**Kick-off: right-angle servo gearbox, frame 120**

Our customer runs gantry loaders and handling robots in its own plants and pays for their repairs. Its motors must lie along the beam, so it needs a right-angle servo gearbox with a flange output. We will build 500 a year.

**Duty**
- Ratio 5:1. 330 Nm rated at the output from no more than 70 Nm at the motor, reversing, with occasional emergency stops.
- Input 3,000 rpm rated, 6,000 rpm at most.
- The output flange bears 4,800 N along its axis and 430 Nm of tilt from a drive pinion.
- Backlash under 10 arcmin. The motor's brake holds the load.
- 8,000 hours at rated torque and speed, with no lubricant service.
- Coolant mist and wash-down: IP65.

**Fits**
- Motor: plain 22 mm shaft, 55 mm long, 110 mm pilot, M8 screws on a 145 mm circle.
- Machine: 110 H7 bore in a wall up to 20 mm thick, eight M5 threads on a 135 mm circle. Screws go in from the gearbox side.
- Tooling: flange to ISO 9409-1-63 with M6 threads, standing clear of the wall.
- Room: 255 mm along the output axis, 225 mm along the motor axis, 160 mm wide. The gearbox travels with the axis, so 15 kg at most, without motor.

**Upkeep**
- A fitter changes the motor with hex keys, without opening the gear spaces. Motor makes will change during the gearbox's life; the gears should not have to.
- The plant workshop renews bearings and seals from stock sizes.

**Money and means**
- Works cost: €1,500.
- We have a general precision machine shop with gear cutting, heat treatment and round grinding, and the usual suppliers of castings, forgings, sheet metal, mouldings, plating and standard parts. Grinding of tooth flanks would have to be bought in.

---

**What the duty asks of the gears**

At 5:1, 330 Nm at the output is 66 Nm at the input before losses. The 70 Nm limit therefore asks for 330 / (5 × 70) = 94% efficiency. That argues against a worm, whose teeth slide.

**Decisions**

1. **Turn the corner first, then reduce.** A 1:1 bevel pair feeds one planetary stage on the output axis.
   - A 5:1 bevel pair alone, with its wheel held to 140 mm, has a 28 mm pinion. Its tooth force is 66 / 0.014 = 4.7 kN, against 1.9 kN at the pitch circle of a 70 mm bevel.
   - The planetary stage with its bearings takes 70 mm of length. On the motor axis it would raise the height from 200 to 270 mm, past the 225 allowed.

2. **Planetary stage: sun 18, planets 27, ring 72 teeth, module 1.25.** The ratio is 1 + 72/18 = 5. Three planets orbit at 28.125 mm, so each pin carries 330 / (3 × 0.028125) = 3.9 kN.
   - The ring is cut straight into the output housing, next to the mounting collar. Its reaction goes to the machine wall and never crosses the elbow joint.
   - Spur teeth let a broach pass straight through.

3. **A sun that can give.** The sun is pressed into the head of the driven bevel, and its 19 mm shank stands free for 59 mm up to the middle of the mesh.
   - Pushing it 0.01 mm aside takes 3EI/L³ × 0.01 = about 190 N, a tenth of the 1.96 kN at each planet, so the planets share the load.
   - In one piece with the bevel, only 31.5 mm would stand free, and the shank would be 6.6 times as stiff.
   - The fit is 0.024 to 0.040 mm tight and is estimated to hold at least 107 Nm. A key backs it up in an emergency stop.

4. **Planets on needles.** A full row of 21 needles runs directly in each planet and on its pin. The pin is 17.3 mm under the needles and 10 mm at its ends. Holes for a straight 17.3 mm pin would reach 36.8 mm from the axis and break through the 35 mm radius of the bearing seat.

5. **Output bearings astride the ring.** Two taper roller bearings, 70 × 100 × 20, stand back to back, with their load centres about 67 mm apart.
   - I take the pinion load 50 mm ahead of the flange, which is 98.5 mm ahead of the bearings' middle: 430 / 0.0985 = 4.37 kN.
   - The front bearing then carries 4.37/2 + 430/67 = 8.6 kN, against a dynamic rating of 70 kN.
   - A ground shim behind the rear bearing sets the preload.

6. **Spiral bevels in sleeves.** They have 28 teeth, module 2.5, face 14 mm and a 35° spiral.
   - At the mean radius of 30 mm the tooth force is 66 / 0.030 = 2.2 kN. The thrust is about 1.8 kN one way and reverses with the torque, so each shaft gets a taper pair, 35 × 62 × 18.
   - Bearings set directly in the elbow would have to be shimmed deep inside it. Instead each shaft is built up in a flanged sleeve on the bench, and a ground shim under the flange sets the mesh.
   - The gears measure 72.8 mm over the tips and pass through the 74 mm seats, so the elbow needs no rear cover.
   - Both shafts share one type of bearing, nut, spacer and shim, which serves the cost aim.

7. **Flanks without grinding.** Each gearbox holds six toothed pieces besides the housing, and buying in ground flanks for them works against €1,500. The hardened gears are superfinished in the tumbler instead, and the planets are graded in sets. The ring stays quenched and tempered, with no later hardening to distort it.

8. **Aluminium where the size is.** Elbow and motor adapter are 6061-T6; steel would weigh 2.9 times as much. A cast elbow would need a pattern, and its seats, faces and screw holes would still be machined. Walls of only about 4 mm part the screw passages from the grease chamber, and wrought metal is the safer seal there. At 500 a year I mill it from billet.

9. **A motor joint reached from outside.** A slit ring with one M8 screw squeezes a slit hub onto the motor shaft. It is estimated to hold 220 Nm. A plugged port in the adapter leads to the screw. The adapter is separate, so another motor pattern changes only that piece if the shaft stays 22 mm.

10. **Extra threads in the flange.** 330 Nm on the 63 mm circle is 10.5 kN of slip force. Four M6 screws at about 9.5 kN each and a friction of 0.15 hold 5.7 kN; eleven hold 15.7 kN. But the pinion's side load can raise the slip force to 14.8 kN, and the axial pull can lower the grip to 15.0 kN. The tool's spigot in the 40 mm recess must therefore take the side load, and its fit has to be worked out before release. The flange has the standard's four threads and seven more.

11. **Seals.** The input lip runs at π × 0.035 × 100 = 11 m/s at 6,000 rpm, so it is FKM. The output lip is NBR. A rubber-covered cap closes the carrier, and O-rings seal the sleeves and the plug. There are no cables or hoses; supply and feedback belong to the motor.

**Making**

- Output housing: turned from quenched and tempered 42CrMo4 hollow bar, broached, seats ground, nickel-plated. The ring needs a clear way through for the broach.
- Carrier and plate: turned 42CrMo4. The pin holes of each are fine-bored in one clamping and lie within 0.015 mm.
- Sun and planets: 16MnCr5, turned, hobbed, case-hardened, tumbled. Seats and bores are ground afterwards.
- Bevels: 16MnCr5, turned, teeth milled, then treated likewise. Milling needs no bevel generator.
- Planet pins and seal track: 100Cr6, hardened through and ground.
- Bearing sleeve: C45, its seats ground in one holding. Input sleeve: turned 6061-T6, to expand with its aluminium neighbours.
- Elbow: milled and hollowed, both seats and joint faces finished in one clamping, anodised. Adapter: milled from plate, bores turned in one chucking, anodised.
- Nuts (C45), clamp ring (42CrMo4) and plug (free-cutting steel): turned from bar.
- Shims, spacers and thrust washers: laser-cut from hard strip. Shims and spacers are ground to measure.
- Bought: six taper bearings, needles, two lip seals, cap, O-rings, key, pins and screws.

**Assembly**

1. Press the front outer ring into the housing. Fit the carrier with its front inner ring, washers, pins, dowels and cap.
2. Nose down, lower the planets with their needles over the pins and pack in 50 g of grease.
3. Add the remaining washers, the rear bearing, shim and plate. Tighten three M8 screws and press in the output seal.
4. Press the sun into its bevel. Build both bevels into their sleeves.
5. Screw the driven sleeve into the elbow and turn the input sleeve into mesh. Check contact and backlash dry, and grind the shims.
6. Put 150 g of fluid grease into the bevel chamber and close it.
7. Slide the sun between the planets and tighten four M6 housing screws.
8. Fit clamp ring, adapter and plug.

For a motor change, first take the weight of the axis on a hoist or jack, since the motor's brake holds it. Remove the plug and, with nobody under the axis, release the brake and raise or lower the axis with the hoist or jack, which turns the shaft, until the clamp screw faces the port. Set the brake again and prop or pin the axis, since a hoist or jack alone may let it drop. Only then slacken the clamp screw and take out the four motor screws.

**Check against the brief**

- Ratio 5:1: met.
- 330 Nm from 70 Nm: to be tested, since it needs 94% efficiency. The sun's margin against pitting is slim, and hardening distortion stays in its unground flanks. Emergency stops are to be tested too; I claim no peak torque above the rating. What torque does a stop bring? The buyer has to tell us before sun, clamp and flange can be checked for it.
- 3,000 and 6,000 rpm: to be tested for heat and seal wear.
- 4,800 N and 430 Nm: at 600 rpm the output bearings should last over 20,000 hours under either load alone, but only about 5,000 under both at once; the whole load path is to be tested.
- Backlash: 4.9 (spur teeth) + 1.6 (bevels) + 1.2 (needles) = 7.7 arcmin as drawn. Hobbing may bring it to about 8.5. To be measured on each gearbox.
- 8,000 hours: missed by the output bearings if full tilt and full axial load act together throughout. For that they need a rating of about 70 × (8/5)^0.3 = 81 kN; no larger stock size fits between the planet pins and the 110 mm pilot, so it takes a make that rates 70 × 100 × 20 that high, or a pair of 65 mm bore set beyond the ends of the pins, whose length and weight have to be worked out. Neither these bearings nor the wider motor bore below is in the model yet, and both hold up its release. Under either alone, the bevel bearings are the shortest-lived, at an estimated 10,000 hours. Life and grease are to be tested.
- IP65: to be tested. The adapter space is sealed only when the motor is bedded on sealant.
- Room: met, at 228.5 × 200.5 × 145 mm in 255 × 225 × 160 mm.
- 15 kg: declared at 12.8 kg, from a tally of 12.6 kg for the pieces and 0.2 kg for the grease. To be weighed.
- Motor, wall and tooling fits: met. The 55 mm motor shaft has 62 mm of room in a 22 G6 bore, with a 110 G6 pilot and M8 threads on 145 mm. The wall side has a 110 h7 pilot and eight 5.5 mm holes on 135 mm. The flange stands 27 mm ahead of the mounting face, 7 mm clear of a 20 mm wall. The two lowest wall screws need a short hex key, as the elbow's motor leg lies 60 mm behind their heads. The standard's four flange screws do not hold full torque by friction; it takes all eleven, with the tool's spigot bearing the side load, as eight hold 11.4 kN against the 10.5 and leave too little for reversing torque and emergency stops.
- Motor change with hex keys: met, with the brake released to bring the clamp screw to the port.
- Other motor makes without new gears: missed, as the gears can stay only while the shaft stays 22 mm. Another shaft size needs a new input bevel. The bevel must therefore be bored for the largest shaft the buyer foresees and take smaller ones in slit bushes; the wall left under the seal track (only 1 mm with a 28 mm shaft), the clamp's grip and the place of its screw and port have to be worked out afresh, as the screw's hole already passes 0.7 mm from the hub.
- Repair from stock sizes: met for taper bearings, needles and seals. The needles' raceways are the planets and their pins, so wear there needs our own parts. Would the buyer keep a set of planets and pins in store? The nuts are set in adhesive, and new bevel bearings mean checking the shims again.
- €1,500: not costed. The sum for 500 a year, with the elbow's milling time, is due before release. Shared bevel-shaft parts, tumbled flanks, the ring cut in the housing and an elbow without a pattern serve it.

design.py (build123d, millimetres) builds the pieces and their assembly, and ends with product, the parts list, where each made piece names the folder of its shop programs. Its other words: bodies: what moves as one, the first standing still; joins: how the copies of a body hold; joints: a tree, each at 0 in the pose drawn; couples: gears, screws, belts and cables; order: each copy with the way it comes from, and how far; show: about six seconds of the product at work; stands: false if it is held, hung or bolted down; mounted: what a wall, door or bench holds; planet: wheels on a carrier; carries: the load of its use; yearly: how many are made in a year; spec: the ratings, loads, sizes and flows of such a product; tools: tool points with their payload; tolerances: datums, sizes and fits that matter, by piece. Part 1 of 2:

FILE: design.py
"""Right-angle planetary gearbox, frame 120, flange output, ratio 5:1, for a 22-110-145-M8 servo motor.

The motor turns a 1:1 spiral bevel pair; the driven bevel carries the sun; three planets roll in a ring
that is cut in the output housing, and their carrier is the output flange.
Each bevel runs in a flanged sleeve of its own, which is screwed to the elbow on a ground shim.
Round pieces are built along their own z, which points away from the crossing of the two axes.
A station is a distance from that crossing. An outline lists corners as (diameter, z) or (diameter, z, chamfer).
"""

from functools import cache
from math import acos, asin, atan, cos, degrees, hypot, pi, radians, sin, sqrt, tan

from build123d import *


# ---------------------------------------------------------------- shared sizes
EDGE = 0.5  # chamfer on joint faces and seats
EDGE_BREAK = 0.3  # on edges that a hand meets
LEAD_IN = 1  # chamfer on threads and where a seal enters
UNDERCUT_W, UNDERCUT, SHORT_UNDERCUT_W = 2, 0.3, 1.3  # wheel run-out beside a ground shoulder: width and depth
SEAT_K5, SEAT_M6, SEAT_P7 = 0.01, 0.02, 0.04  # interference of bearing rings: on the bevel shafts, on all other steel seats, and in aluminium
SPIGOT_PLAY = 0.02  # taken off the sleeves' spigots and pilots: g5 in H6
M5, M5_CLEAR, M5_HEAD_BORE = 5, 5.5, 9
M6, M6_CLEAR, M6_HEAD_BORE = 6, 6.6, 11
M8, M8_CLEAR, M8_HEAD_BORE = 8, 8.5, 13.5
TAP_DRILL = {5: 4.2, 6: 5, 8: 6.8, 10: 9}
JOINT_CIRCLE = 110  # screws and dowels of both joint faces
DOWEL_D, DOWEL_L, DOWEL_FIT, DOWEL_PLAY, DOWEL_HOLE_L = 4, 12, 0.02, 0.1, 8  # tight in the elbow; free in its mates, which the spigots centre
O_RING_CORD, O_GROOVE_W, O_GROOVE_DEPTH = 1.5, 2, 1.15  # squeezed 20 to 23%

# ---------------------------------------------------------------- bought parts
# Taper roller bearings: bore, outside, width, width of the outer ring, angle of its raceway, roller, number of rollers
OUTPUT_BEARING = (70, 100, 20, 16, 12, 7, 31)  # 32914, C = 70 kN: over 20,000 h at 600 rpm under the rated tilt
BEVEL_BEARING = (35, 62, 18, 14, 17, 6.3, 20)  # 32007, C = 43 kN: 10,000 h at 3,000 rpm under the rated torque, both ways
NEEDLE_D, NEEDLE_L, NEEDLES = 3, 23.8, 21  # DIN 5402-3, a full row in each planet, C = 34 kN: 14,000 h likewise
OUTPUT_SEAL, INPUT_SEAL = (80, 100, 7), (35, 62, 7)  # shaft, bore, width
END_CAP_D, END_CAP_W, END_CAP_WALL = 40, 7, 1.5
SPRING_PIN_D, SPRING_PIN_L, SPRING_PIN_WALL, SPRING_PIN_CHAMFER, SPRING_PIN_SLOT = 3, 16, 0.6, 0.6, 0.36  # ISO 8752
KEY_W, KEY_L, KEY_IN_SHAFT, KEY_IN_HUB = 5, 20, 3, 2.3  # DIN 6885 A
POST_DOWEL_D, POST_DOWEL_L = 5, 14  # ISO 8734

# ---------------------------------------------------------------- gearing
MODULE, PRESSURE_ANGLE = 1.25, 20  # spur teeth, since the ring is broached
SUN_TEETH, PLANET_TEETH, RING_TEETH, PLANETS = 18, 27, 72, 3
TOOTH_PLAY = 0.02  # off each tooth: 4.9 arcmin at the output; with bevels and needles 7.7
SUN_SHIFT, PLANET_SHIFT = 0.3, -0.3  # in modules, to ease the sun's flanks; the ring follows the planets
RATIO = 1 + RING_TEETH / SUN_TEETH
ORBIT_R = MODULE * (SUN_TEETH + PLANET_TEETH) / 2
SUN_TIP_D, PLANET_TIP_D = MODULE * (SUN_TEETH + 2 + 2 * SUN_SHIFT), MODULE * (PLANET_TEETH + 2 + 2 * PLANET_SHIFT)
RING_TIP_D, RING_ROOT_D = MODULE * (RING_TEETH - 1.6 + 2 * PLANET_SHIFT), MODULE * (RING_TEETH + 2.5 + 2 * PLANET_SHIFT)
PLANET_W, RING_W, SUN_W = 24, 26, 27

BEVEL_TEETH, BEVEL_MODULE, BEVEL_FACE = 28, 2.5, 14
SPIRAL_ANGLE, SPIRAL_R = 35, 38  # at mid face; radius of the tooth's lengthwise arc
BEVEL_PLAY = 0.04  # off each tooth at the heel: 1.6 arcmin at the output, set by the two mesh shims
BEVEL_ADDENDUM, BEVEL_DEDENDUM, BEVEL_FILLET = 0.95, 1.2, 0.3  # in normal modules: a transverse contact ratio of 1.23
LENGTH_CROWN, PROFILE_CROWN = 0.015, 0.01  # off each flank at toe and heel, and at tip and root, so that the teeth bear in the middle
NORMAL_MODULE = BEVEL_MODULE * cos(radians(SPIRAL_ANGLE))
PITCH_CONE = radians(45)
HEEL = BEVEL_MODULE * BEVEL_TEETH / 2 / sin(PITCH_CONE)  # cone distances
TOE = HEEL - BEVEL_FACE
TIP_CONE = PITCH_CONE + atan(BEVEL_ADDENDUM * NORMAL_MODULE / HEEL)
ROOT_CONE = PITCH_CONE - atan(BEVEL_DEDENDUM * NORMAL_MODULE / HEEL)
BEVEL_BACK_D, BEVEL_DISH_D = 64, 45  # where the back cone and the front dish end
RIGHT_HAND, LEFT_HAND = 1, -1
INPUT_FIRST_GAP = 180 / BEVEL_TEETH  # degrees, so that a tooth faces the driven bevel's first gap

# ---------------------------------------------------------------- what both bevel shafts share
# The outer rings bear on a rib from both sides; the nut clamps the inner rings on a spacer, which is ground for a light preload.
MOUNT, BOSS_D = 39, 44  # mounting distance of the bevels, and their shoulder there
RIB_D, RIB_W = 54, 2
SPACER = (35.2, 41, RIB_W)  # bore, outside, thickness
NUT_THREAD, NUT_PITCH, NUT_D, NUT_FACE_D, NUT_H = BEVEL_BEARING[0], 1, 48, 44, 6
NUT_SLOTS, NUT_SLOT_W, NUT_SLOT_DEPTH, NUT_SLOT_R = 4, 6, 2, 1.6
SLEEVE_D, SLEEVE_NOSE = 74, 42
SLEEVE_SCREWS, SLEEVE_CIRCLE, SLEEVE_SCREW_L = (30, 90, 150, 210, 270, 330), 84, 16
SLEEVE_THREAD_L, SLEEVE_DRILL_L = 12, 15
MESH_SHIM = (74.4, 95, 1)  # bore, outside, thickness: ground to measure, it sets its bevel's mounting distance
RIB_AT = MOUNT + BEVEL_BEARING[2]
NUT_AT = RIB_AT + RIB_W + BEVEL_BEARING[2]
THREAD_END = NUT_AT + NUT_H + EDGE
CUP_END = RIB_AT + RIB_W + BEVEL_BEARING[3]
CONE_SEAT_D, CUP_SEAT_D, SLEEVE_PILOT_D = BEVEL_BEARING[0] + SEAT_K5, BEVEL_BEARING[1] - SEAT_M6, SLEEVE_D - SPIGOT_PLAY
RIB = [(RIB_D, RIB_AT), (RIB_D, RIB_AT + RIB_W)]
# The nut's face is relieved to bear on the inner ring alone
NUT_OUTSIDE = [(NUT_FACE_D, 0), (NUT_D, (NUT_D - NUT_FACE_D) / 2 * tan(radians(30))), (NUT_D, NUT_H, EDGE)]

# ---------------------------------------------------------------- elbow
SQUARE, CORNER_D = 115, 132  # its section, which the adapter's neck repeats
OUTPUT_JOINT, INPUT_JOINT = 76.5, 70  # stations of the joint faces
DOME_R = 150  # about the point where the planes of the joint faces meet
THROAT_R = 4  # inner corner
GROOVE_AT, GROOVE_R = 37, 7  # edge grooves: walls from the axis, root radius
CHANNEL_SIDE, CHANNEL_FLOOR, CHANNEL_R, CHANNEL_END = 19.5, 41, 8, 33  # leads to the upper screws
UPPER_SCREWS, LOWER_SCREWS = (30, -30), (120, -120)  # degrees from the top
UPPER_GRIP, LOWER_GRIP, UPPER_SCREW_L, LOWER_SCREW_L = 26.5, 46.5, 40, 60
ADAPTER_SCREWS, ADAPTER_GRIP, ADAPTER_SCREW_L = (60, 150, 240, 330), 22, 35
HOUSING_DOWEL, ADAPTER_DOWEL = 60, 30  # degrees
JOINT_THREAD_L, JOINT_DRILL_L = 16, 19
OUTPUT_SPIGOT_D, INPUT_SPIGOT_D = OUTPUT_BEARING[1], 96  # the sleeves centre the housing and the adapter
FLANGE_FLOOR, SEAT_END = 64, 40  # stations of the counterbore for the driven sleeve, and of the inner end of both seats
CHAMBER_D, INPUT_CHAMBER_D, CHAMBER_PAST = 88, 76, 15  # both bores widen behind their seats, and end this far past the crossing
OUTPUT_BORE = [(OUTPUT_SPIGOT_D, OUTPUT_JOINT, 0.8), (OUTPUT_SPIGOT_D, FLANGE_FLOOR), (SLEEVE_D, FLANGE_FLOOR, EDGE), (SLEEVE_D, SEAT_END),
               (CHAMBER_D, SEAT_END - (CHAMBER_D - SLEEVE_D) / 2), (CHAMBER_D, -CHAMBER_PAST)]
INPUT_BORE = [(SLEEVE_D, INPUT_JOINT, LEAD_IN), (SLEEVE_D, SEAT_END), (INPUT_CHAMBER_D, SEAT_END - (INPUT_CHAMBER_D - SLEEVE_D) / 2), (INPUT_CHAMBER_D, -CHAMBER_PAST)]

# ---------------------------------------------------------------- motor adapter: z = 0 on the motor face, z up
PLATE, PLATE_CORNER_D, PLATE_H, NECK_H = 130, 172, 35, 23
ADAPTER_H = PLATE_H + NECK_H
AXIS_HEIGHT = ADAPTER_H + INPUT_JOINT
MOTOR_PILOT_D, MOTOR_PILOT_DEPTH = 110.02, 14  # 110 G6, for the flange of a 130 frame servo
MOTOR_CIRCLE, MOTOR_SCREWS, MOTOR_THREAD_L, MOTOR_DRILL_L = 145, 4, 16, 20
PORT_D, PORT_OFFSET, PORT_HEIGHT = 13, 17.5, 27.5
PLUG_HEAD_D, PLUG_RECESS_D, PLUG_MOUTH_D = 12.8, 8.5, 6
PLUG_THREAD, PLUG_PITCH, PLUG_HEAD_H, PLUG_L, PLUG_NECK_D, PORT_THREAD_L = 10, 1, 6, 8, 8.4, 11
PLUG_GROOVE_D, PLUG_GROOVE_AT = 10.6, 1.5  # O-ring in the head
PLUG_RECESS_H, PLUG_MOUTH_H, PLUG_KEY, PLUG_SOCKET_H, PLUG_PILOT_H = 1, 2, 5, 6, 7.5  # the hexagon socket lies behind the round mouth
ADAPTER_BORE = [(MOTOR_PILOT_D, 0, EDGE), (MOTOR_PILOT_D, MOTOR_PILOT_DEPTH), (INPUT_SPIGOT_D, MOTOR_PILOT_DEPTH, EDGE), (INPUT_SPIGOT_D, ADAPTER_H, LEAD_IN)]
ADAPTER_SWING = [(2 * PLATE, 0), (2 * PLATE, ADAPTER_H)]
PLUG_OUTSIDE = [(PLUG_THREAD, -PLUG_L, 0.7), (PLUG_THREAD, 0), (PLUG_HEAD_D, 0, EDGE_BREAK), (PLUG_HEAD_D, PLUG_HEAD_H)]

# ---------------------------------------------------------------- output housing: z = 0 on its joint face
BODY_D, BODY_L = 120, 46
COLLAR_D, COLLAR_L = 145, 14
PILOT_D, PILOT_L, NOSE_D, NOSE_L = 110, 21, 108, 6  # 110 h7
COLLAR_HOLES, COLLAR_CIRCLE, COLLAR_HOLE_D = 8, 135, 5.5  # for M5
RING_AT, RING_RELIEF_D, RING_RELIEF_L = 25.5, 94.5, 2
COLLAR_FACE = BODY_L + COLLAR_L
HOUSING_L = COLLAR_FACE + PILOT_L
REAR_SHOULDER, FRONT_SHOULDER = RING_AT - RING_RELIEF_L, RING_AT + RING_W + RING_RELIEF_L
HOUSING_BORE_D, HOUSING_SEAT_D = OUTPUT_BEARING[1], OUTPUT_BEARING[1] - SEAT_M6  # H7 for spigot and seal, M6 for the bearings
REAR_SEAT_AT, FRONT_SEAT_END = REAR_SHOULDER - OUTPUT_BEARING[3], FRONT_SHOULDER + OUTPUT_BEARING[3]
HOUSING_OUTSIDE = [(BODY_D, 0, EDGE_BREAK), (BODY_D, BODY_L), (COLLAR_D, BODY_L, EDGE_BREAK), (COLLAR_D, COLLAR_FACE, EDGE_BREAK), (PILOT_D, COLLAR_FACE),
                   (PILOT_D, HOUSING_L - NOSE_L), (NOSE_D, HOUSING_L, EDGE_BREAK)]
HOUSING_INSIDE = [(HOUSING_BORE_D, 0, 0.8), (HOUSING_BORE_D, REAR_SEAT_AT - LEAD_IN), (HOUSING_SEAT_D, REAR_SEAT_AT), (HOUSING_SEAT_D, REAR_SHOULDER),
                  (RING_RELIEF_D, REAR_SHOULDER), (RING_RELIEF_D, RING_AT), (RING_TIP_D, RING_AT, EDGE), (RING_TIP_D, RING_AT + RING_W, EDGE), (RING_RELIEF_D, RING_AT + RING_W),
                  (RING_RELIEF_D, FRONT_SHOULDER), (HOUSING_SEAT_D, FRONT_SHOULDER), (HOUSING_SEAT_D, FRONT_SEAT_END), (HOUSING_BORE_D, FRONT_SEAT_END + LEAD_IN),
                  (HOUSING_BORE_D, HOUSING_L, LEAD_IN)]

# ---------------------------------------------------------------- carrier and its plate: z is the station
# The plate closes the planets' pockets and is dowelled and screwed to the three posts between them; the shim behind its bearing sets the preload.
HUB_D, HUB_PROUD = 80, 6  # 80 h7
OUTPUT_FACE = OUTPUT_JOINT + HOUSING_L + HUB_PROUD
FLANGE_CIRCLE, FLANGE_THREAD_L, FLANGE_DRILL_L = 63, 10, 12  # ISO 9409-1-63-4-M6
FLANGE_THREADS = sorted([*range(45, 360, 45), 67.5, 112.5, 247.5, 292.5])  # degrees from the dowel: the standard's four at 45, 135, 225 and 315, and seven more
FLANGE_DOWEL_D, FLANGE_DOWEL_L, FLANGE_RECESS_D, FLANGE_RECESS_L = 6, 9, END_CAP_D, 10  # both H7
SUN_WAY_D, HOLLOW_D, CHEEK_T = 27, 37, 3
POSTS_D, POCKET_D, POCKET_H = 69.5, 38, 26
POST_SCREW_R, POST_SCREW_L, POST_GRIP, POST_THREAD_L, POST_DRILL_L = 26.5, 25, 9.5, 18, 22
POST_DOWEL_R, POST_DOWEL_IN, PLATE_DOWEL_IN, POST_DOWEL_FIT = 18, 8.5, 6, 0.01  # tight in the post
PLATE_PIN_PLAY, PLATE_DOWEL_PLAY = 0.01, 0.02  # the dowels are m6, so they run as free in the plate as the pins
HOLE_POSITION = 0.015
CARRIER_HOLE_BAND = [-0.012, 0.011]  # keeps pins and dowels tight in the carrier
PLATE_RIM_D, PLATE_RIM_L, NUT_RECESS_D, NUT_RECESS_L = 78, 3, 57, 8.5  # the driven shaft's nut turns in the recess
PRELOAD_SHIM = (70.2, PLATE_RIM_D, 1)  # bore, outside, thickness: ground to measure
RACE_D, NEEDLE_PLAY, RACE_L = 17.3, 0.01, PLANET_W  # the pin's raceway; with its washers it stays short of the posts, on which alone the plate seats
PIN_D, PIN_END_L, PIN_FIT, PIN_HOLE_L, PIN_DRILL_D = 10, 11, 0.02, 11.5, 9.5  # its ends: tight in the carrier, a push fit in the plate
WASHER_BORE, WASHER_D, WASHER_T = 10.2, 28, 0.91  # on the pin's ends, between its shoulders and the cheeks
PLANET_ANGLES = [k * 360 / PLANETS for k in range(PLANETS)]
POST_ANGLES = [a + 180 / PLANETS for a in PLANET_ANGLES]
MESH_AT = OUTPUT_JOINT + RING_AT + RING_W / 2
POST_END, POCKET_FLOOR = MESH_AT - POCKET_H / 2, MESH_AT + POCKET_H / 2
REAR_BEARING_AT, FRONT_BEARING_AT = OUTPUT_JOINT + REAR_SHOULDER, OUTPUT_JOINT + FRONT_SHOULDER
HUB_BACK, PLATE_SHOULDER = FRONT_BEARING_AT + OUTPUT_BEARING[2], REAR_BEARING_AT - OUTPUT_BEARING[2] - PRELOAD_SHIM[2]
PLATE_BACK = PLATE_SHOULDER - PLATE_RIM_L
END_CAP_AT = OUTPUT_FACE - FLANGE_RECESS_L - END_CAP_W
JOURNAL_D, PLANET_BORE = OUTPUT_BEARING[0] + SEAT_M6, RACE_D + 2 * NEEDLE_D + NEEDLE_PLAY
CARRIER_OUTSIDE = [(POSTS_D, POST_END, EDGE), (POSTS_D, POCKET_FLOOR), (JOURNAL_D, POCKET_FLOOR + LEAD_IN), (JOURNAL_D, HUB_BACK), (HUB_D, HUB_BACK, EDGE_BREAK),
                   (HUB_D, OUTPUT_FACE, EDGE)]  # the hub's chamfer, which spares the seal's lip
CARRIER_INSIDE = [(SUN_WAY_D, POST_END, EDGE_BREAK), (SUN_WAY_D, POCKET_FLOOR + CHEEK_T), (HOLLOW_D, POCKET_FLOOR + CHEEK_T), (HOLLOW_D, END_CAP_AT),
                  (FLANGE_RECESS_D, END_CAP_AT), (FLANGE_RECESS_D, OUTPUT_FACE, LEAD_IN)]
PLATE_OUTSIDE = [(PLATE_RIM_D, PLATE_BACK, EDGE), (PLATE_RIM_D, PLATE_SHOULDER), (JOURNAL_D, PLATE_SHOULDER), (JOURNAL_D, POST_END, LEAD_IN)]
PLATE_INSIDE = [(NUT_RECESS_D, PLATE_BACK, EDGE), (NUT_RECESS_D, PLATE_BACK + NUT_RECESS_L), (SUN_WAY_D, PLATE_BACK + NUT_RECESS_L, LEAD_IN), (SUN_WAY_D, POST_END, EDGE_BREAK)]
PLANET_OUTSIDE = [(PLANET_TIP_D, 0, EDGE), (PLANET_TIP_D, PLANET_W, EDGE)]
PLANET_INSIDE = [(PLANET_BORE, 0, EDGE_BREAK), (PLANET_BORE, PLANET_W, EDGE_BREAK)]
PIN_OUTSIDE = [(PIN_D, -PIN_END_L, LEAD_IN), (PIN_D, 0), (RACE_D, 0, EDGE), (RACE_D, RACE_L, EDGE), (PIN_D, RACE_L), (PIN_D, RACE_L + PIN_END_L, LEAD_IN)]

# ---------------------------------------------------------------- driven bevel, sun and bearing sleeve: z is the station
# The sun is pressed and keyed into the bevel's head only. Its long shank stands free in the shaft, and gives enough for the planets to share the load.
SUN_BORE_D, SUN_SEAT_D, SUN_START, SUN_SHOULDER = 17, 17.04, 28, 56  # h5 in H5: the fit alone carries the torque in both senses, and the key an emergency stop
SHANK_D, SHANK_WAY_D = 19, 20  # the hob runs out over the shank
DRIVEN_GRIP, FLANGE_PLAY = 5, 0.1  # under the screws' heads; of the flange in the elbow
LIP_BORE, LIP_END = 94, 83  # the lip is the spigot of the output housing
FLANGE_RING_AT, LIP_RING_AT = 68, 77.8  # O-ring grooves
KEY_AT, SUN_TEETH_AT = (SUN_START + SUN_SHOULDER) / 2, MESH_AT - SUN_W / 2
SHANK_END = SUN_TEETH_AT - (SUN_TIP_D - SHANK_D) / 2
DRIVEN_FLANGE_AT = FLANGE_FLOOR + MESH_SHIM[2]
DRIVEN_FLANGE_D, LIP_D = OUTPUT_SPIGOT_D - FLANGE_PLAY, OUTPUT_SPIGOT_D - SPIGOT_PLAY
SUN_OUTSIDE = [(SUN_SEAT_D, SUN_START, LEAD_IN), (SUN_SEAT_D, SUN_SHOULDER), (SHANK_D, SUN_SHOULDER), (SHANK_D, SHANK_END), (SUN_TIP_D, SUN_TEETH_AT),
               (SUN_TIP_D, SUN_TEETH_AT + SUN_W, LEAD_IN)]
SLEEVE_OUTSIDE = [(SLEEVE_PILOT_D, SLEEVE_NOSE, LEAD_IN), (SLEEVE_PILOT_D, DRIVEN_FLANGE_AT), (DRIVEN_FLANGE_D, DRIVEN_FLANGE_AT, EDGE), (DRIVEN_FLANGE_D, OUTPUT_JOINT - EDGE),
                  (LIP_D, OUTPUT_JOINT), (LIP_D, LIP_END, EDGE)]
SLEEVE_INSIDE = [(CUP_SEAT_D, SLEEVE_NOSE, EDGE), (CUP_SEAT_D, RIB_AT), *RIB, (CUP_SEAT_D, RIB_AT + RIB_W), (CUP_SEAT_D, CUP_END, EDGE), (LIP_BORE, CUP_END),
                 (LIP_BORE, LIP_END, LEAD_IN)]

# ---------------------------------------------------------------- input bevel and its sleeve (z is the station), and clamp ring (z = 0 at its middle)
MOTOR_SHAFT_D, MOTOR_SHAFT_ROOM, BORE_RELIEF_L = 22.02, 62, 2  # 22 G6; room from the motor face
TRACK_BORE, TRACK_SEAT_D = 30, 30.03  # hard ring under the seal's lip, pressed on
CLAMP_HUB_D, CLAMP_HUB_L, SLIT_W = 25, 18, 1.6
HUB_SLIT_L = CLAMP_HUB_L + 2  # the slits end in the thick wall behind the hub's shoulder, short of the seal's lip
CLAMP_D, CLAMP_BORE, CLAMP_W, CLAMP_SEAT, CLAMP_SCREW_L = 54.5, 25.03, 17, 11, 30
CLAMP_RELIEF = 1.5  # keeps the ring off the roots of the hub's fingers
HUB_HOLE_D = 3.2  # the ring's spring pin reaches 1.25 into it, and keeps the slack ring on the hub with its screw in line with the port
INPUT_HOLLOW_D, INPUT_WEB = 25, 4  # lightens the gear's end
BALANCE_D, BALANCE_R, BALANCE_ANGLES = 6, 20, (126, 181)  # two holes make up for slit and counterbore
# The input sleeve is of aluminium, like the elbow and the adapter that it keeps in line, so its two fits stay as they are when warm
INPUT_GRIP, TAIL_D, TAIL_END = 7, 70, 91  # the flange's thickness; the tail holds the seal
PILOT_RING_AT, SPIGOT_RING_AT = 64.5, 73  # O-ring grooves
CLAMP_AT = AXIS_HEIGHT - PORT_HEIGHT
INPUT_END = CLAMP_AT + CLAMP_W / 2
TRACK_L, HUB_ROOT = INPUT_END - CLAMP_W - THREAD_END, INPUT_END - CLAMP_HUB_L
INPUT_FLANGE_AT, INPUT_FLANGE_D, INPUT_CUP_D = INPUT_JOINT + MESH_SHIM[2], INPUT_SPIGOT_D - SPIGOT_PLAY, BEVEL_BEARING[1] - SEAT_P7
INPUT_SLEEVE_OUTSIDE = [(SLEEVE_PILOT_D, SLEEVE_NOSE, LEAD_IN), (SLEEVE_PILOT_D, INPUT_FLANGE_AT), (INPUT_FLANGE_D, INPUT_FLANGE_AT, EDGE_BREAK),
                        (INPUT_FLANGE_D, INPUT_FLANGE_AT + INPUT_GRIP, EDGE), (TAIL_D, INPUT_FLANGE_AT + INPUT_GRIP), (TAIL_D, TAIL_END, EDGE)]
INPUT_SLEEVE_INSIDE = [(INPUT_CUP_D, SLEEVE_NOSE, EDGE), (INPUT_CUP_D, RIB_AT), *RIB, (INPUT_CUP_D, RIB_AT + RIB_W), (INPUT_CUP_D, CUP_END), (INPUT_SEAL[1], CUP_END + LEAD_IN),
                       (INPUT_SEAL[1], TAIL_END, 0.8)]
TRACK_OUTSIDE = [(INPUT_SEAL[0], 0, EDGE_BREAK), (INPUT_SEAL[0], TRACK_L, LEAD_IN)]
TRACK_INSIDE = [(TRACK_BORE, 0, EDGE), (TRACK_BORE, TRACK_L, EDGE_BREAK)]
CLAMP_OUTSIDE = [(CLAMP_D, -CLAMP_W / 2, EDGE), (CLAMP_D, CLAMP_W / 2, EDGE)]
CLAMP_INSIDE = [(CLAMP_BORE, -CLAMP_W / 2, EDGE), (CLAMP_BORE, CLAMP_W / 2, CLAMP_RELIEF)]


def cone_corner(cone, distance):
    """Where a cone about the apex meets the back or front cone at that distance along the pitch line."""
    length = distance / cos(cone - PITCH_CONE)
    return 2 * length * sin(cone), length * cos(cone)


BEVEL_BACK_Z = HEEL * sqrt(2) - BEVEL_BACK_D / 2
BEVEL_DISH_Z = TOE * sqrt(2) - BEVEL_DISH_D / 2
BEVEL_DISH = [cone_corner(TIP_CONE, TOE), (BEVEL_DISH_D, BEVEL_DISH_Z)]
BEVEL_HEAD = [cone_corner(TIP_CONE, TOE), cone_corner(TIP_CONE, HEEL), (BEVEL_BACK_D, BEVEL_BACK_Z)]
BEVEL_SHAFT = [*BEVEL_HEAD, (BOSS_D, BEVEL_BACK_Z, EDGE), (BOSS_D, MOUNT), (CONE_SEAT_D, MOUNT), (CONE_SEAT_D, NUT_AT - UNDERCUT_W), (NUT_THREAD, NUT_AT), (NUT_THREAD, THREAD_END, 0.7)]
DRIVEN_INSIDE = [*BEVEL_DISH, (SUN_BORE_D, BEVEL_DISH_Z, EDGE), (SUN_BORE_D, SUN_SHOULDER, EDGE_BREAK), (SHANK_WAY_D, SUN_SHOULDER), (SHANK_WAY_D, THREAD_END, EDGE)]
INPUT_OUTSIDE = [*BEVEL_SHAFT, (TRACK_SEAT_D, THREAD_END), (TRACK_SEAT_D, HUB_ROOT, EDGE_BREAK), (CLAMP_HUB_D, HUB_ROOT), (CLAMP_HUB_D, INPUT_END, EDGE_BREAK)]
MOTOR_BORE_FLOOR = AXIS_HEIGHT - MOTOR_SHAFT_ROOM
INPUT_INSIDE = [*BEVEL_DISH, (INPUT_HOLLOW_D, BEVEL_DISH_Z, EDGE), (INPUT_HOLLOW_D, MOTOR_BORE_FLOOR - INPUT_WEB), (0, MOTOR_BORE_FLOOR - INPUT_WEB), (0, MOTOR_BORE_FLOOR),
                (MOTOR_SHAFT_D, MOTOR_BORE_FLOOR), (MOTOR_SHAFT_D, INPUT_END, EDGE)]


def outer_groove(d, depth, z, width):
    """A square groove in a shaft of diameter d, as (mouth diameter, floor diameter, from z, to z)."""
    return d, d - 2 * depth, min(z, z + width), max(z, z + width)


def inner_groove(d, depth, z, width):
    return outer_groove(d, -depth, z, width)


def o_ring_groove(d, z):
    return outer_groove(d, O_GROOVE_DEPTH, z, O_GROOVE_W)


# Run-outs for wheels and threading tools, and grooves for O-rings
HOUSING_GROOVES = [inner_groove(HOUSING_SEAT_D, UNDERCUT, REAR_SHOULDER, -UNDERCUT_W), inner_groove(HOUSING_SEAT_D, UNDERCUT, FRONT_SHOULDER, UNDERCUT_W)]
CARRIER_GROOVES = [outer_groove(JOURNAL_D, UNDERCUT, HUB_BACK, -UNDERCUT_W)]
PLATE_GROOVES = [outer_groove(JOURNAL_D, UNDERCUT, PLATE_SHOULDER, UNDERCUT_W)]
PIN_GROOVES = [outer_groove(PIN_D, UNDERCUT / 2, 0, -SHORT_UNDERCUT_W), outer_groove(PIN_D, UNDERCUT / 2, RACE_L, SHORT_UNDERCUT_W)]
SUN_GROOVES = [outer_groove(SUN_SEAT_D, UNDERCUT / 2, SUN_SHOULDER, -UNDERCUT_W)]
SHAFT_GROOVES = [outer_groove(CONE_SEAT_D, UNDERCUT, MOUNT, UNDERCUT_W), outer_groove(NUT_THREAD, 0.8 * NUT_PITCH, NUT_AT, -UNDERCUT_W)]
INPUT_GROOVES = [*SHAFT_GROOVES, outer_groove(TRACK_SEAT_D, UNDERCUT, THREAD_END, SHORT_UNDERCUT_W), inner_groove(MOTOR_SHAFT_D, UNDERCUT, MOTOR_BORE_FLOOR, BORE_RELIEF_L)]
SLEEVE_GROOVES = [inner_groove(CUP_SEAT_D, UNDERCUT, RIB_AT, -UNDERCUT_W), inner_groove(CUP_SEAT_D, UNDERCUT, RIB_AT + RIB_W, UNDERCUT_W),
                  outer_groove(SLEEVE_PILOT_D, UNDERCUT, DRIVEN_FLANGE_AT, -UNDERCUT_W), o_ring_groove(OUTPUT_SPIGOT_D, FLANGE_RING_AT), o_ring_groove(OUTPUT_SPIGOT_D, LIP_RING_AT)]
INPUT_SLEEVE_GROOVES = [outer_groove(SLEEVE_PILOT_D, UNDERCUT, INPUT_FLANGE_AT, -UNDERCUT_W), o_ring_groove(SLEEVE_D, PILOT_RING_AT), o_ring_groove(INPUT_SPIGOT_D, SPIGOT_RING_AT)]
PLUG_GROOVES = [outer_groove(PLUG_THREAD, (PLUG_THREAD - PLUG_NECK_D) / 2, 0, -UNDERCUT_W), (PLUG_HEAD_D, PLUG_GROOVE_D, PLUG_GROOVE_AT, PLUG_GROOVE_AT + O_GROOVE_W)]

# The two axes in the elbow's own frame, whose origin is their crossing
OUTPUT_AXIS = Plane((0, 0, 0), x_dir=(0, 0, 1), z_dir=(-1, 0, 0))
INPUT_AXIS = Plane((0, 0, 0), x_dir=(1, 0, 0), z_dir=(0, 0, -1))
KEY_SEAT = Plane((SUN_BORE_D / 2 - KEY_IN_SHAFT, 0, KEY_AT), x_dir=(0, 0, 1), z_dir=(1, 0, 0))  # in the sun's frame


# ================================================================ sketches
def polar(r, angle):
    return r * cos(radians(angle)), r * sin(radians(angle))


def chamfered(corners):
    """A closed outline as (radius, z) points, with its chamfers cut."""
    points, out = [Vector(c[0] / 2, c[1]) for c in corners], []
    for k, (corner, point) in enumerate(zip(corners, points)):
        neighbours = points[k - 1], points[(k + 1) % len(points)]
        out += [point + (n - point).normalized() * corner[2] for n in neighbours] if len(corner) > 2 else [point]
    return [(p.X, p.Y) for p in out]


def half_section(outside, inside=None, axis=Plane.XY):
    """The face that a turned piece is revolved from; without an inside it reaches the axis."""
    inside = inside or [(0, outside[0][1]), (0, outside[-1][1])]
    with BuildSketch(axis * Plane.XZ.location) as section:
        with BuildLine():
            Polyline(chamfered(outside + [c for c in inside[::-1] if c not in outside]), close=True)
        make_face()
    return section.sketch


def flared(bore):
    """A bore's outline as a cutter, whose first chamfer opens outward."""
    (d, z, lead), *rest = bore
    return [(d + 2 * lead, z), (d, z - lead), *rest]


def groove_sections(grooves, axis=Plane.XY):
    with BuildSketch(axis * Plane.XZ.location) as sections:
        for mouth, floor, z0, z1 in grooves:
            over = EDGE if mouth > floor else -EDGE
            with Locations(((mouth + over + floor) / 4, (z0 + z1) / 2)):
                Rectangle(abs(mouth + over - floor) / 2, z1 - z0)
    return sections.sketch


def drilled_section(d, depth, drill_d, drill_depth, lead):
    """Half of a blind hole that goes down from z = 0: its lead-in, d to its depth, then the drill with its 118 degree point."""
    point = drill_depth + drill_d / 2 / tan(radians(59))
    mouth = [(d, -lead), (d + 2 * lead, 0)] if lead else [(d, 0)]
    return half_section([(0, -point), (drill_d, -drill_depth), (drill_d, -depth), (d, -depth), *mouth, (0, 0)], [(0, 0)])


@cache
def blind_hole(d, depth, drill_d, drill_depth, lead=0):
    with BuildPart(mode=Mode.PRIVATE) as hole:
        revolve(drilled_section(d, depth, drill_d, drill_depth, lead), Axis.Z)
    return hole.part


def tapped_hole(d, depth, drill_depth):
    return blind_hole(d, depth, TAP_DRILL[d], drill_depth)


def reamed_hole(d, depth):
    return blind_hole(d, depth, round(d - 0.2, 1), depth + LEAD_IN)


def pin_hole(d):
    return blind_hole(d, PIN_HOLE_L, PIN_DRILL_D, PIN_HOLE_L + LEAD_IN, EDGE_BREAK)


def tooth_flank(teeth, shift, play, from_r, to_r, steps=4):
    """One involute flank as (radius, degrees from the tooth's middle); it is radial inside the base circle."""
    pitch_r = MODULE * teeth / 2
    base_r = pitch_r * cos(radians(PRESSURE_ANGLE))

    def involute(r):
        angle = acos(min(base_r / r, 1))
        return tan(angle) - angle

    half = (pi / 2 + 2 * shift * tan(radians(PRESSURE_ANGLE))) / teeth - play / 2 / pitch_r + involute(pitch_r)
    return [(r, degrees(half - involute(r))) for r in (from_r + (to_r - from_r) * k / steps for k in range(steps + 1))]


def spur_outline(teeth, shift, play, flank_from, flank_to, root_r, tip_r, plane):
    """Teeth with rounded roots, the first on +x."""
    flank, pitch = tooth_flank(teeth, shift, play, flank_from, flank_to, 6), 360 / teeth
    with BuildSketch(plane) as outline:
        with BuildLine():
            for middle in (k * pitch for k in range(teeth)):
                rising, falling = ([polar(r, middle + side * a) for r, a in flank] for side in (-1, 1))
                Spline(rising)
                ThreePointArc(rising[-1], polar(tip_r, middle), falling[-1])
                Spline(falling)
                ThreePointArc(falling[0], polar(root_r, middle + pitch / 2), polar(flank[0][0], middle + pitch - flank[0][1]))
        make_face()
    return outline.sketch


def pinion_outline(teeth, shift):
    r = MODULE * (teeth / 2 + shift)
    return spur_outline(teeth, shift, TOOTH_PLAY, r - 0.95 * MODULE, r + 1.1 * MODULE, r - 1.25 * MODULE, r + 1.1 * MODULE, Plane.XY)


RING_FLANK = (RING_TIP_D / 2 - 0.1, RING_ROOT_D / 2 - 0.2 * MODULE)  # the broach clears the tips, which stay as bored


def bevel_point(distance, cone, side, hand):
    """A point of the first tooth gap, at that distance from the apex and on that cone: side 1 or -1 on a flank (a crowned spherical involute), 0 between them."""
    mean, spiral = HEEL - BEVEL_FACE / 2, radians(SPIRAL_ANGLE)
    base = asin(sin(PITCH_CONE) * cos(atan(tan(radians(PRESSURE_ANGLE)) / cos(spiral))))
    centre = hypot(mean - SPIRAL_R * sin(spiral), SPIRAL_R * cos(spiral))

    def involute(angle):
        return acos(cos(angle) / cos(base)) / sin(base) - acos(tan(base) / tan(angle))

    def trace(r):
        return acos((r * r + centre * centre - SPIRAL_R**2) / (2 * r * centre)) / sin(PITCH_CONE)

    crown = LENGTH_CROWN * (2 * (distance - mean) / BEVEL_FACE) ** 2 + PROFILE_CROWN * ((cone - PITCH_CONE) / (TIP_CONE - PITCH_CONE)) ** 2
    half_gap = pi / 2 / BEVEL_TEETH + BEVEL_PLAY / (BEVEL_MODULE * BEVEL_TEETH) + crown / (distance * sin(cone)) + involute(cone) - involute(PITCH_CONE)
    turn = hand * (trace(mean) - trace(distance)) + side * half_gap
    return Vector(sin(cone) * cos(turn), sin(cone) * sin(turn), cos(cone)) * distance


def bevel_gap_section(distance, hand):
    """The gap on a plane square to the pitch line."""
    middle = bevel_point(distance, PITCH_CONE, 0, hand)
    plane = Plane(middle, x_dir=Vector(0, 0, 1).cross(middle), z_dir=middle)

    def spot(cone, side):
        point = middle
        for _ in range(5):
            point = bevel_point(point.length, cone, side, hand)
            point *= distance / point.dot(plane.z_dir)
        return tuple(plane.to_local_coords(point))[:2]

    low, high = ROOT_CONE + BEVEL_FILLET * NORMAL_MODULE / HEEL, TIP_CONE + radians(0.5)
    left, right = ([spot(low + (high - low) * k / 4, side) for k in range(5)] for side in (-1, 1))
    with BuildSketch(plane) as section:
        with BuildLine():
            Spline(left[::-1])
            ThreePointArc(left[0], spot(ROOT_CONE, 0), right[0])
            Spline(right)
            Line(right[-1], left[-1])
        make_face()
    return section.sketch


@cache
def bevel_gap(hand):
    with BuildPart(mode=Mode.PRIVATE) as gap:
        loft([bevel_gap_section(TOE - 1 + (BEVEL_FACE + 2) * k / 6, hand) for k in range(7)])
    return gap.part


def square_section(size, corner_d, plane):
    """A square whose corners are turned off."""
    with BuildSketch(plane) as section:
        Rectangle(size, size)
        Circle(corner_d / 2, mode=Mode.INTERSECT)
    return section.sketch


def corner_waste(plane, grooved):
    """What the elbow loses from its two corners on the plane's +x side."""
    reach = SQUARE / 2 + 1
    with BuildSketch(plane) as waste:
        with BuildSketch(mode=Mode.PRIVATE) as corner:
            with Locations((GROOVE_AT, GROOVE_AT)):
                Rectangle(reach - GROOVE_AT, reach - GROOVE_AT, align=Align.MIN)
            fillet(corner.vertices().sort_by_distance((0, 0, 0))[0], GROOVE_R)
        flat = sqrt((CORNER_D / 2) ** 2 - reach**2)
        with Locations((flat, flat)):
            Rectangle(reach - flat, reach - flat, align=Align.MIN)
        Circle(CORNER_D / 2, mode=Mode.SUBTRACT)
        if grooved:
            add(corner.sketch)
        mirror(about=Plane.XZ)
    return waste.sketch


# ================================================================ made pieces
def make_elbow():
    half = SQUARE / 2
    with BuildPart() as elbow:
        with BuildSketch(Plane.XZ) as side:
            Polygon((-OUTPUT_JOINT, half), (-OUTPUT_JOINT, -half), (-half, -half), (-half, -INPUT_JOINT), (half, -INPUT_JOINT), (half, half), align=None)
            fillet(side.vertices().sort_by_distance((-half, -half, 0))[0], THROAT_R)
        extrude(amount=half, both=True)
        # Upper grooves, rounded rear corners, and the grooves round the throat
        extrude(corner_waste(OUTPUT_AXIS.offset(OUTPUT_JOINT), True), -OUTPUT_JOINT - half, dir=OUTPUT_AXIS.z_dir, mode=Mode.SUBTRACT)
        extrude(corner_waste(INPUT_AXIS.offset(INPUT_JOINT), False), -INPUT_JOINT - half, dir=INPUT_AXIS.z_dir, mode=Mode.SUBTRACT)
        with BuildLine(Plane.XZ) as way:
            FilletPolyline((-OUTPUT_JOINT, -half), (-half, -half), (-half, -INPUT_JOINT), radius=THROAT_R)
        sweep(corner_waste(Plane((-OUTPUT_JOINT, 0, 0), x_dir=(0, 0, -1), z_dir=(1, 0, 0)), True), way.wire(), mode=Mode.SUBTRACT)
        with Locations((-OUTPUT_JOINT, 0, -INPUT_JOINT)):
            Sphere(DOME_R, rotation=(0, 0, 180), mode=Mode.INTERSECT)
        # Channels to the upper screws
        with BuildSketch(Plane.YZ.offset(CHANNEL_END - OUTPUT_JOINT)) as channels:
            with Locations((CHANNEL_SIDE, CHANNEL_FLOOR)):
                Rectangle(half, half, align=Align.MIN)
            fillet(channels.vertices().sort_by_distance((0, 0, 0))[0], CHANNEL_R)
            mirror(about=Plane.YZ)
        extrude(amount=SQUARE, mode=Mode.SUBTRACT)
        chamfer(elbow.faces().sort_by(Axis.X)[0].edges() + elbow.faces().sort_by(Axis.Z)[0].edges(), EDGE)
        # Seats of both sleeves, the bevel chamber and the sleeves' threads
        for axis, bore, face in ((OUTPUT_AXIS, OUTPUT_BORE, FLANGE_FLOOR), (INPUT_AXIS, INPUT_BORE, INPUT_JOINT)):
            revolve(half_section(flared(bore), axis=axis), Axis(axis.origin, axis.z_dir), mode=Mode.SUBTRACT)
            with Locations([axis.location * Pos(*polar(SLEEVE_CIRCLE / 2, a), face) for a in SLEEVE_SCREWS]):
                add(tapped_hole(M5, SLEEVE_THREAD_L, SLEEVE_DRILL_L), mode=Mode.SUBTRACT)
        # Housing screws
        for angles, grip in ((UPPER_SCREWS, UPPER_GRIP), (LOWER_SCREWS, LOWER_GRIP)):
            with BuildSketch(OUTPUT_AXIS.offset(OUTPUT_JOINT)):
                with Locations([polar(JOINT_CIRCLE / 2, a) for a in angles]):
                    Circle(M6_CLEAR / 2)
            extrude(amount=-grip, mode=Mode.SUBTRACT)
            with BuildSketch(OUTPUT_AXIS.offset(OUTPUT_JOINT - grip)):
                with Locations([polar(JOINT_CIRCLE / 2, a) for a in angles]):
                    Circle(M6_HEAD_BORE / 2)
            extrude(amount=-SQUARE, mode=Mode.SUBTRACT)
        # Adapter threads and both dowels
        with Locations([Location((*polar(JOINT_CIRCLE / 2, a), -INPUT_JOINT), (180, 0, 0)) for a in ADAPTER_SCREWS]):
            add(tapped_hole(M6, JOINT_THREAD_L, JOINT_DRILL_L), mode=Mode.SUBTRACT)
        with Locations(Location((*polar(JOINT_CIRCLE / 2, ADAPTER_DOWEL), -INPUT_JOINT), (180, 0, 0)),
                       OUTPUT_AXIS.location * Pos(*polar(JOINT_CIRCLE / 2, HOUSING_DOWEL), OUTPUT_JOINT)):
            add(reamed_hole(DOWEL_D - DOWEL_FIT, DOWEL_L / 2), mode=Mode.SUBTRACT)
    return elbow.part


def make_motor_adapter():
    with BuildPart() as adapter:
        extrude(square_section(PLATE, PLATE_CORNER_D, Plane.XY), PLATE_H)
        extrude(square_section(SQUARE, CORNER_D, Plane.XY.offset(PLATE_H)), NECK_H)
        ends = adapter.faces().sort_by(Axis.Z)
        chamfer(ends[0].edges() + ends[-1].edges(), EDGE)
        revolve(half_section(ADAPTER_SWING, ADAPTER_BORE), Axis.Z, mode=Mode.INTERSECT)
        # Motor threads, adapter screws and dowel
        with Locations(Rot(180, 0, 0)):
            with PolarLocations(MOTOR_CIRCLE / 2, MOTOR_SCREWS, 45):
                add(tapped_hole(M8, MOTOR_THREAD_L, MOTOR_DRILL_L), mode=Mode.SUBTRACT)
        with Locations([Location((*polar(JOINT_CIRCLE / 2, a), 0), (180, 0, 0)) for a in ADAPTER_SCREWS]):
            CounterBoreHole(M6_CLEAR / 2, M6_HEAD_BORE / 2, ADAPTER_H - ADAPTER_GRIP)
        with Locations((*polar(JOINT_CIRCLE / 2, ADAPTER_DOWEL), ADAPTER_H)):
            add(reamed_hole(DOWEL_D + DOWEL_PLAY, DOWEL_HOLE_L), mode=Mode.SUBTRACT)
        # Port to the clamp screw
        with Locations(Location((PORT_OFFSET, -PLATE / 2, PORT_HEIGHT), (90, 0, 0))):
            CounterBoreHole(PLUG_THREAD / 2, PORT_D / 2, PLUG_HEAD_H, PLUG_HEAD_H + PORT_THREAD_L)
            CounterSinkHole(TAP_DRILL[PLUG_THREAD] / 2, PORT_D / 2 + EDGE_BREAK, PLATE / 2, 90)
    return adapter.part


def make_access_plug():
    with BuildPart() as plug:
        revolve(half_section(PLUG_OUTSIDE), Axis.Z)
        revolve(groove_sections(PLUG_GROOVES), Axis.Z, mode=Mode.SUBTRACT)
        with BuildSketch(Plane.XY.offset(PLUG_HEAD_H)):
            RegularPolygon(PLUG_KEY / 2, 6, major_radius=False)
        extrude(amount=-PLUG_SOCKET_H, mode=Mode.SUBTRACT)
        with Locations((0, 0, PLUG_HEAD_H)):
            CounterBoreHole(PLUG_MOUTH_D / 2, PLUG_RECESS_D / 2, PLUG_RECESS_H, PLUG_MOUTH_H)
            Hole(PLUG_KEY / 2, PLUG_PILOT_H)
    return plug.part


def make_output_housing():
    with BuildPart() as housing:
        revolve(half_section(HOUSING_OUTSIDE, HOUSING_INSIDE), Axis.Z)
        revolve(groove_sections(HOUSING_GROOVES), Axis.Z, mode=Mode.SUBTRACT)
        # Ring teeth, and the holes of collar and joint face
        gaps = spur_outline(RING_TEETH, PLANET_SHIFT, -TOOTH_PLAY, *RING_FLANK, RING_FLANK[0], RING_ROOT_D / 2, Plane.XY.offset(RING_AT))
        extrude(gaps, RING_W, dir=(0, 0, 1), mode=Mode.SUBTRACT)
        with Locations((0, 0, COLLAR_FACE)):
            with PolarLocations(COLLAR_CIRCLE / 2, COLLAR_HOLES, 180 / COLLAR_HOLES):
                Hole(COLLAR_HOLE_D / 2, COLLAR_L)
        with Locations([Location((*polar(JOINT_CIRCLE / 2, a), 0), (180, 0, 0)) for a in UPPER_SCREWS + LOWER_SCREWS]):
            add(tapped_hole(M6, JOINT_THREAD_L, JOINT_DRILL_L), mode=Mode.SUBTRACT)
        with Locations(Location((*polar(JOINT_CIRCLE / 2, HOUSING_DOWEL), 0), (180, 0, 0))):
            add(reamed_hole(DOWEL_D + DOWEL_PLAY, DOWEL_HOLE_L), mode=Mode.SUBTRACT)
    return housing.part


def make_carrier():
    with BuildPart() as carrier:
        revolve(half_section(CARRIER_OUTSIDE, CARRIER_INSIDE), Axis.Z)
        revolve(groove_sections(CARRIER_GROOVES), Axis.Z, mode=Mode.SUBTRACT)
        # Planet pockets, pin holes, and the threads and dowel holes of the posts
        with BuildSketch(Plane.XY.offset(POST_END)):
            with PolarLocations(ORBIT_R, PLANETS):
                Circle(POCKET_D / 2)
        extrude(amount=POCKET_H, mode=Mode.SUBTRACT)
        with Locations([Location((*polar(ORBIT_R, a), POCKET_FLOOR), (180, 0, 0)) for a in PLANET_ANGLES]):
            add(pin_hole(PIN_D - PIN_FIT), mode=Mode.SUBTRACT)
        with Locations([Location((*polar(POST_SCREW_R, a), POST_END), (180, 0, 0)) for a in POST_ANGLES]):
            add(tapped_hole(M8, POST_THREAD_L, POST_DRILL_L), mode=Mode.SUBTRACT)
        with Locations([Location((*polar(POST_DOWEL_R, a), POST_END), (180, 0, 0)) for a in POST_ANGLES]):
            add(reamed_hole(POST_DOWEL_D - POST_DOWEL_FIT, POST_DOWEL_IN), mode=Mode.SUBTRACT)
        # Output flange
        with Locations([(*polar(FLANGE_CIRCLE / 2, a), OUTPUT_FACE) for a in FLANGE_THREADS]):
            add(tapped_hole(M6, FLANGE_THREAD_L, FLANGE_DRILL_L), mode=Mode.SUBTRACT)
        with Locations((FLANGE_CIRCLE / 2, 0, OUTPUT_FACE)):
            add(reamed_hole(FLANGE_DOWEL_D, FLANGE_DOWEL_L), mode=Mode.SUBTRACT)
    return carrier.part

def make_carrier_plate():
    with BuildPart() as plate:
        revolve(half_section(PLATE_OUTSIDE, PLATE_INSIDE), Axis.Z)
        revolve(groove_sections(PLATE_GROOVES), Axis.Z, mode=Mode.SUBTRACT)
        with Locations([(*polar(ORBIT_R, a), POST_END) for a in PLANET_ANGLES]):
            add(pin_hole(PIN_D + PLATE_PIN_PLAY), mode=Mode.SUBTRACT)
        with Locations([(*polar(POST_DOWEL_R, a), POST_END) for a in POST_ANGLES]):
            add(reamed_hole(POST_DOWEL_D + PLATE_DOWEL_PLAY, PLATE_DOWEL_IN), mode=Mode.SUBTRACT)
        with Locations([Location((*polar(POST_SCREW_R, a), PLATE_BACK), (180, 0, 0)) for a in POST_ANGLES]):
            CounterBoreHole(M8_CLEAR / 2, M8_HEAD_BORE / 2, POST_END - POST_GRIP - PLATE_BACK)
    return plate.part


def make_planet():
    with BuildPart() as planet:
        revolve(half_section(PLANET_OUTSIDE, PLANET_INSIDE), Axis.Z)
        extrude(pinion_outline(PLANET_TEETH, PLANET_SHIFT), PLANET_W, dir=(0, 0, 1), mode=Mode.INTERSECT)
    return planet.part


def make_planet_pin():
    with BuildPart() as pin:
        revolve(half_section(PIN_OUTSIDE), Axis.Z)
        revolve(groove_sections(PIN_GROOVES), Axis.Z, mode=Mode.SUBTRACT)
    return pin.part


def make_sun():
    with BuildPart() as sun:
        revolve(half_section(SUN_OUTSIDE), Axis.Z)
        revolve(groove_sections(SUN_GROOVES), Axis.Z, mode=Mode.SUBTRACT)
        with BuildSketch(Plane.XY.offset(SHANK_END)):
            Circle(SUN_TIP_D)
            add(pinion_outline(SUN_TEETH, SUN_SHIFT), mode=Mode.SUBTRACT)
        extrude(amount=2 * SUN_W, mode=Mode.SUBTRACT)
        with BuildSketch(KEY_SEAT):
            SlotOverall(KEY_L, KEY_W)
        extrude(amount=KEY_W, mode=Mode.SUBTRACT)
    return sun.part


def make_driven_bevel():
    with BuildPart() as bevel:
        revolve(half_section(BEVEL_SHAFT, DRIVEN_INSIDE), Axis.Z)
        revolve(groove_sections(SHAFT_GROOVES), Axis.Z, mode=Mode.SUBTRACT)
        Box(SUN_BORE_D / 2 + KEY_IN_HUB, KEY_W, THREAD_END, align=(Align.MIN, Align.CENTER, Align.MIN), mode=Mode.SUBTRACT)
        with PolarLocations(0, BEVEL_TEETH):
            add(bevel_gap(RIGHT_HAND), mode=Mode.SUBTRACT)
    return bevel.part


def make_input_bevel():
    with BuildPart() as bevel:
        revolve(half_section(INPUT_OUTSIDE, INPUT_INSIDE), Axis.Z)
        revolve(groove_sections(INPUT_GROOVES), Axis.Z, mode=Mode.SUBTRACT)
        with BuildSketch(Plane.XY.offset(INPUT_END)):
            Rectangle(CLAMP_D, SLIT_W)
            Rectangle(SLIT_W, CLAMP_D)
        extrude(amount=-HUB_SLIT_L, mode=Mode.SUBTRACT)
        with Locations(Location((0, CLAMP_HUB_D / 2, CLAMP_AT), (-90, 0, 0))):
            Hole(HUB_HOLE_D / 2, CLAMP_HUB_D / 4)
        with PolarLocations(0, BEVEL_TEETH, INPUT_FIRST_GAP):
            add(bevel_gap(LEFT_HAND), mode=Mode.SUBTRACT)
    return bevel.part


def make_seal_track():
    with BuildPart() as track:
        revolve(half_section(TRACK_OUTSIDE, TRACK_INSIDE), Axis.Z)
    return track.part


def make_bearing_sleeve():
    with BuildPart() as sleeve:
        revolve(half_section(SLEEVE_OUTSIDE, SLEEVE_INSIDE), Axis.Z)
        revolve(groove_sections(SLEEVE_GROOVES), Axis.Z, mode=Mode.SUBTRACT)
        with Locations([(*polar(SLEEVE_CIRCLE / 2, a), CUP_END) for a in SLEEVE_SCREWS]):
            CounterBoreHole(M5_CLEAR / 2, M5_HEAD_BORE / 2, CUP_END - DRIVEN_FLANGE_AT - DRIVEN_GRIP)
    return sleeve.part


def make_input_sleeve():
    with BuildPart() as sleeve:
        revolve(half_section(INPUT_SLEEVE_OUTSIDE, INPUT_SLEEVE_INSIDE), Axis.Z)
        revolve(groove_sections(INPUT_SLEEVE_GROOVES), Axis.Z, mode=Mode.SUBTRACT)
        with Locations([(*polar(SLEEVE_CIRCLE / 2, a), INPUT_FLANGE_AT + INPUT_GRIP) for a in SLEEVE_SCREWS]):
            Hole(M5_CLEAR / 2)
    return sleeve.part


def make_clamp_ring():
    with BuildPart() as ring:
        revolve(half_section(CLAMP_OUTSIDE, CLAMP_INSIDE), Axis.Z)
        with Locations([polar(BALANCE_R, a) for a in BALANCE_ANGLES]):
            Hole(BALANCE_D / 2)
        with Locations(Location((PORT_OFFSET, -CLAMP_D / 2, 0), (90, 0, 0))):
            CounterBoreHole(M8_CLEAR / 2, M8_HEAD_BORE / 2, CLAMP_D / 2 - CLAMP_SEAT, CLAMP_D / 2)
            Hole(M8 / 2)
        with Locations(Location((0, -CLAMP_D / 2, 0), (90, 0, 0))):
            Hole(SPRING_PIN_D / 2, SPRING_PIN_L)
        Box(CLAMP_D, SLIT_W, CLAMP_W, align=(Align.MIN, Align.CENTER, Align.CENTER), mode=Mode.SUBTRACT)
    return ring.part


def make_bearing_nut():
    with BuildPart() as nut:
        revolve(half_section(NUT_OUTSIDE, [(NUT_THREAD, 0), (NUT_THREAD, NUT_H)]), Axis.Z)
        with BuildSketch():
            with PolarLocations(NUT_D / 2 - NUT_SLOT_DEPTH + NUT_SLOT_W / 2, NUT_SLOTS):
                RectangleRounded(NUT_SLOT_W, NUT_SLOT_W, NUT_SLOT_R)
        extrude(amount=NUT_H, mode=Mode.SUBTRACT)
    return nut.part


def flat_ring(bore, outside, thickness, holes=()):
    with BuildPart() as ring:
        with BuildSketch():
            Circle(outside / 2)
            Circle(bore / 2, mode=Mode.SUBTRACT)
            for place in holes:
                with Locations(place):
                    Circle(M5_CLEAR / 2, mode=Mode.SUBTRACT)
        extrude(amount=thickness)
    return ring.part


def make_thrust_washer():
    return flat_ring(WASHER_BORE, WASHER_D, WASHER_T)


def make_mesh_shim():
    return flat_ring(*MESH_SHIM, [polar(SLEEVE_CIRCLE / 2, a) for a in SLEEVE_SCREWS])


def make_preload_shim():
    return flat_ring(*PRELOAD_SHIM)


def make_bearing_spacer():
    return flat_ring(*SPACER)


# ================================================================ bought pieces
def roller_axis(size):
    """How far the rollers lean from the shaft, in radians, and the z at which they and both raceways meet it."""
    bore, outside, width, _, angle, roller, _ = size
    pitch_r = (bore + outside) / 4
    lean = radians(angle) / (1 + roller / 2 / pitch_r)
    return lean, 0.47 * width - pitch_r / tan(lean)


def bearing_outer_ring(size):
    """Its back lies on z = 0."""
    _, outside, _, width, angle, roller, _ = size
    apex = roller_axis(size)[1]
    raceway = [(2 * (z - apex) * tan(radians(angle)) + 0.01 * roller, z) for z in (0, width)]
    with BuildPart() as ring:
        revolve(half_section([(outside, 0, 0.8), (outside, width, EDGE_BREAK)], raceway), Axis.Z)
    return ring.part


def bearing_inner_ring(size):
    """With its rollers and cage as one piece"""
    bore, outside, width, _, angle, roller, count = size
    lean, apex = roller_axis(size)
    taper, middle, length = radians(angle) - lean, (bore + outside) / 4 / sin(lean), 0.66 * width
    low, high = 0.14 * width, 0.8 * width
    small, large = (2 * (z - apex) * tan(lean - taper) + 0.02 * roller for z in (low, high))
    ribbed = [(small + 0.25 * roller, 0), (small + 0.25 * roller, low), (small, low), (large, high), (large + 0.7 * roller, high), (large + 0.7 * roller, width)]
    cage = [[(2 * (z - apex) * tan(lean) + share * roller, z) for z in (0.05 * width, 0.88 * width)] for share in (0.5, 0.25)]
    with BuildPart() as ring:
        revolve(half_section(*cage), Axis.Z)
        with Locations([Rot(0, 0, 360 * k / count) * Pos(0, 0, apex) * Rot(0, degrees(lean), 0) * Pos(0, 0, middle) for k in range(count)]):
            Cone((middle - length / 2) * tan(taper), (middle + length / 2) * tan(taper), length)
        revolve(half_section(ribbed, [(bore, 0, EDGE_BREAK), (bore, width, 0.8)]), Axis.Z)
    return ring.part


def make_needles():
    middle = (RACE_D + PLANET_BORE) / 4
    with BuildPart() as needles:
        with BuildSketch():
            Circle(middle + 0.2 * NEEDLE_D)
            Circle(middle - 0.2 * NEEDLE_D, mode=Mode.SUBTRACT)
            with PolarLocations(middle, NEEDLES):
                Circle(NEEDLE_D / 2)
        extrude(amount=NEEDLE_L / 2, both=True)
    return needles.part
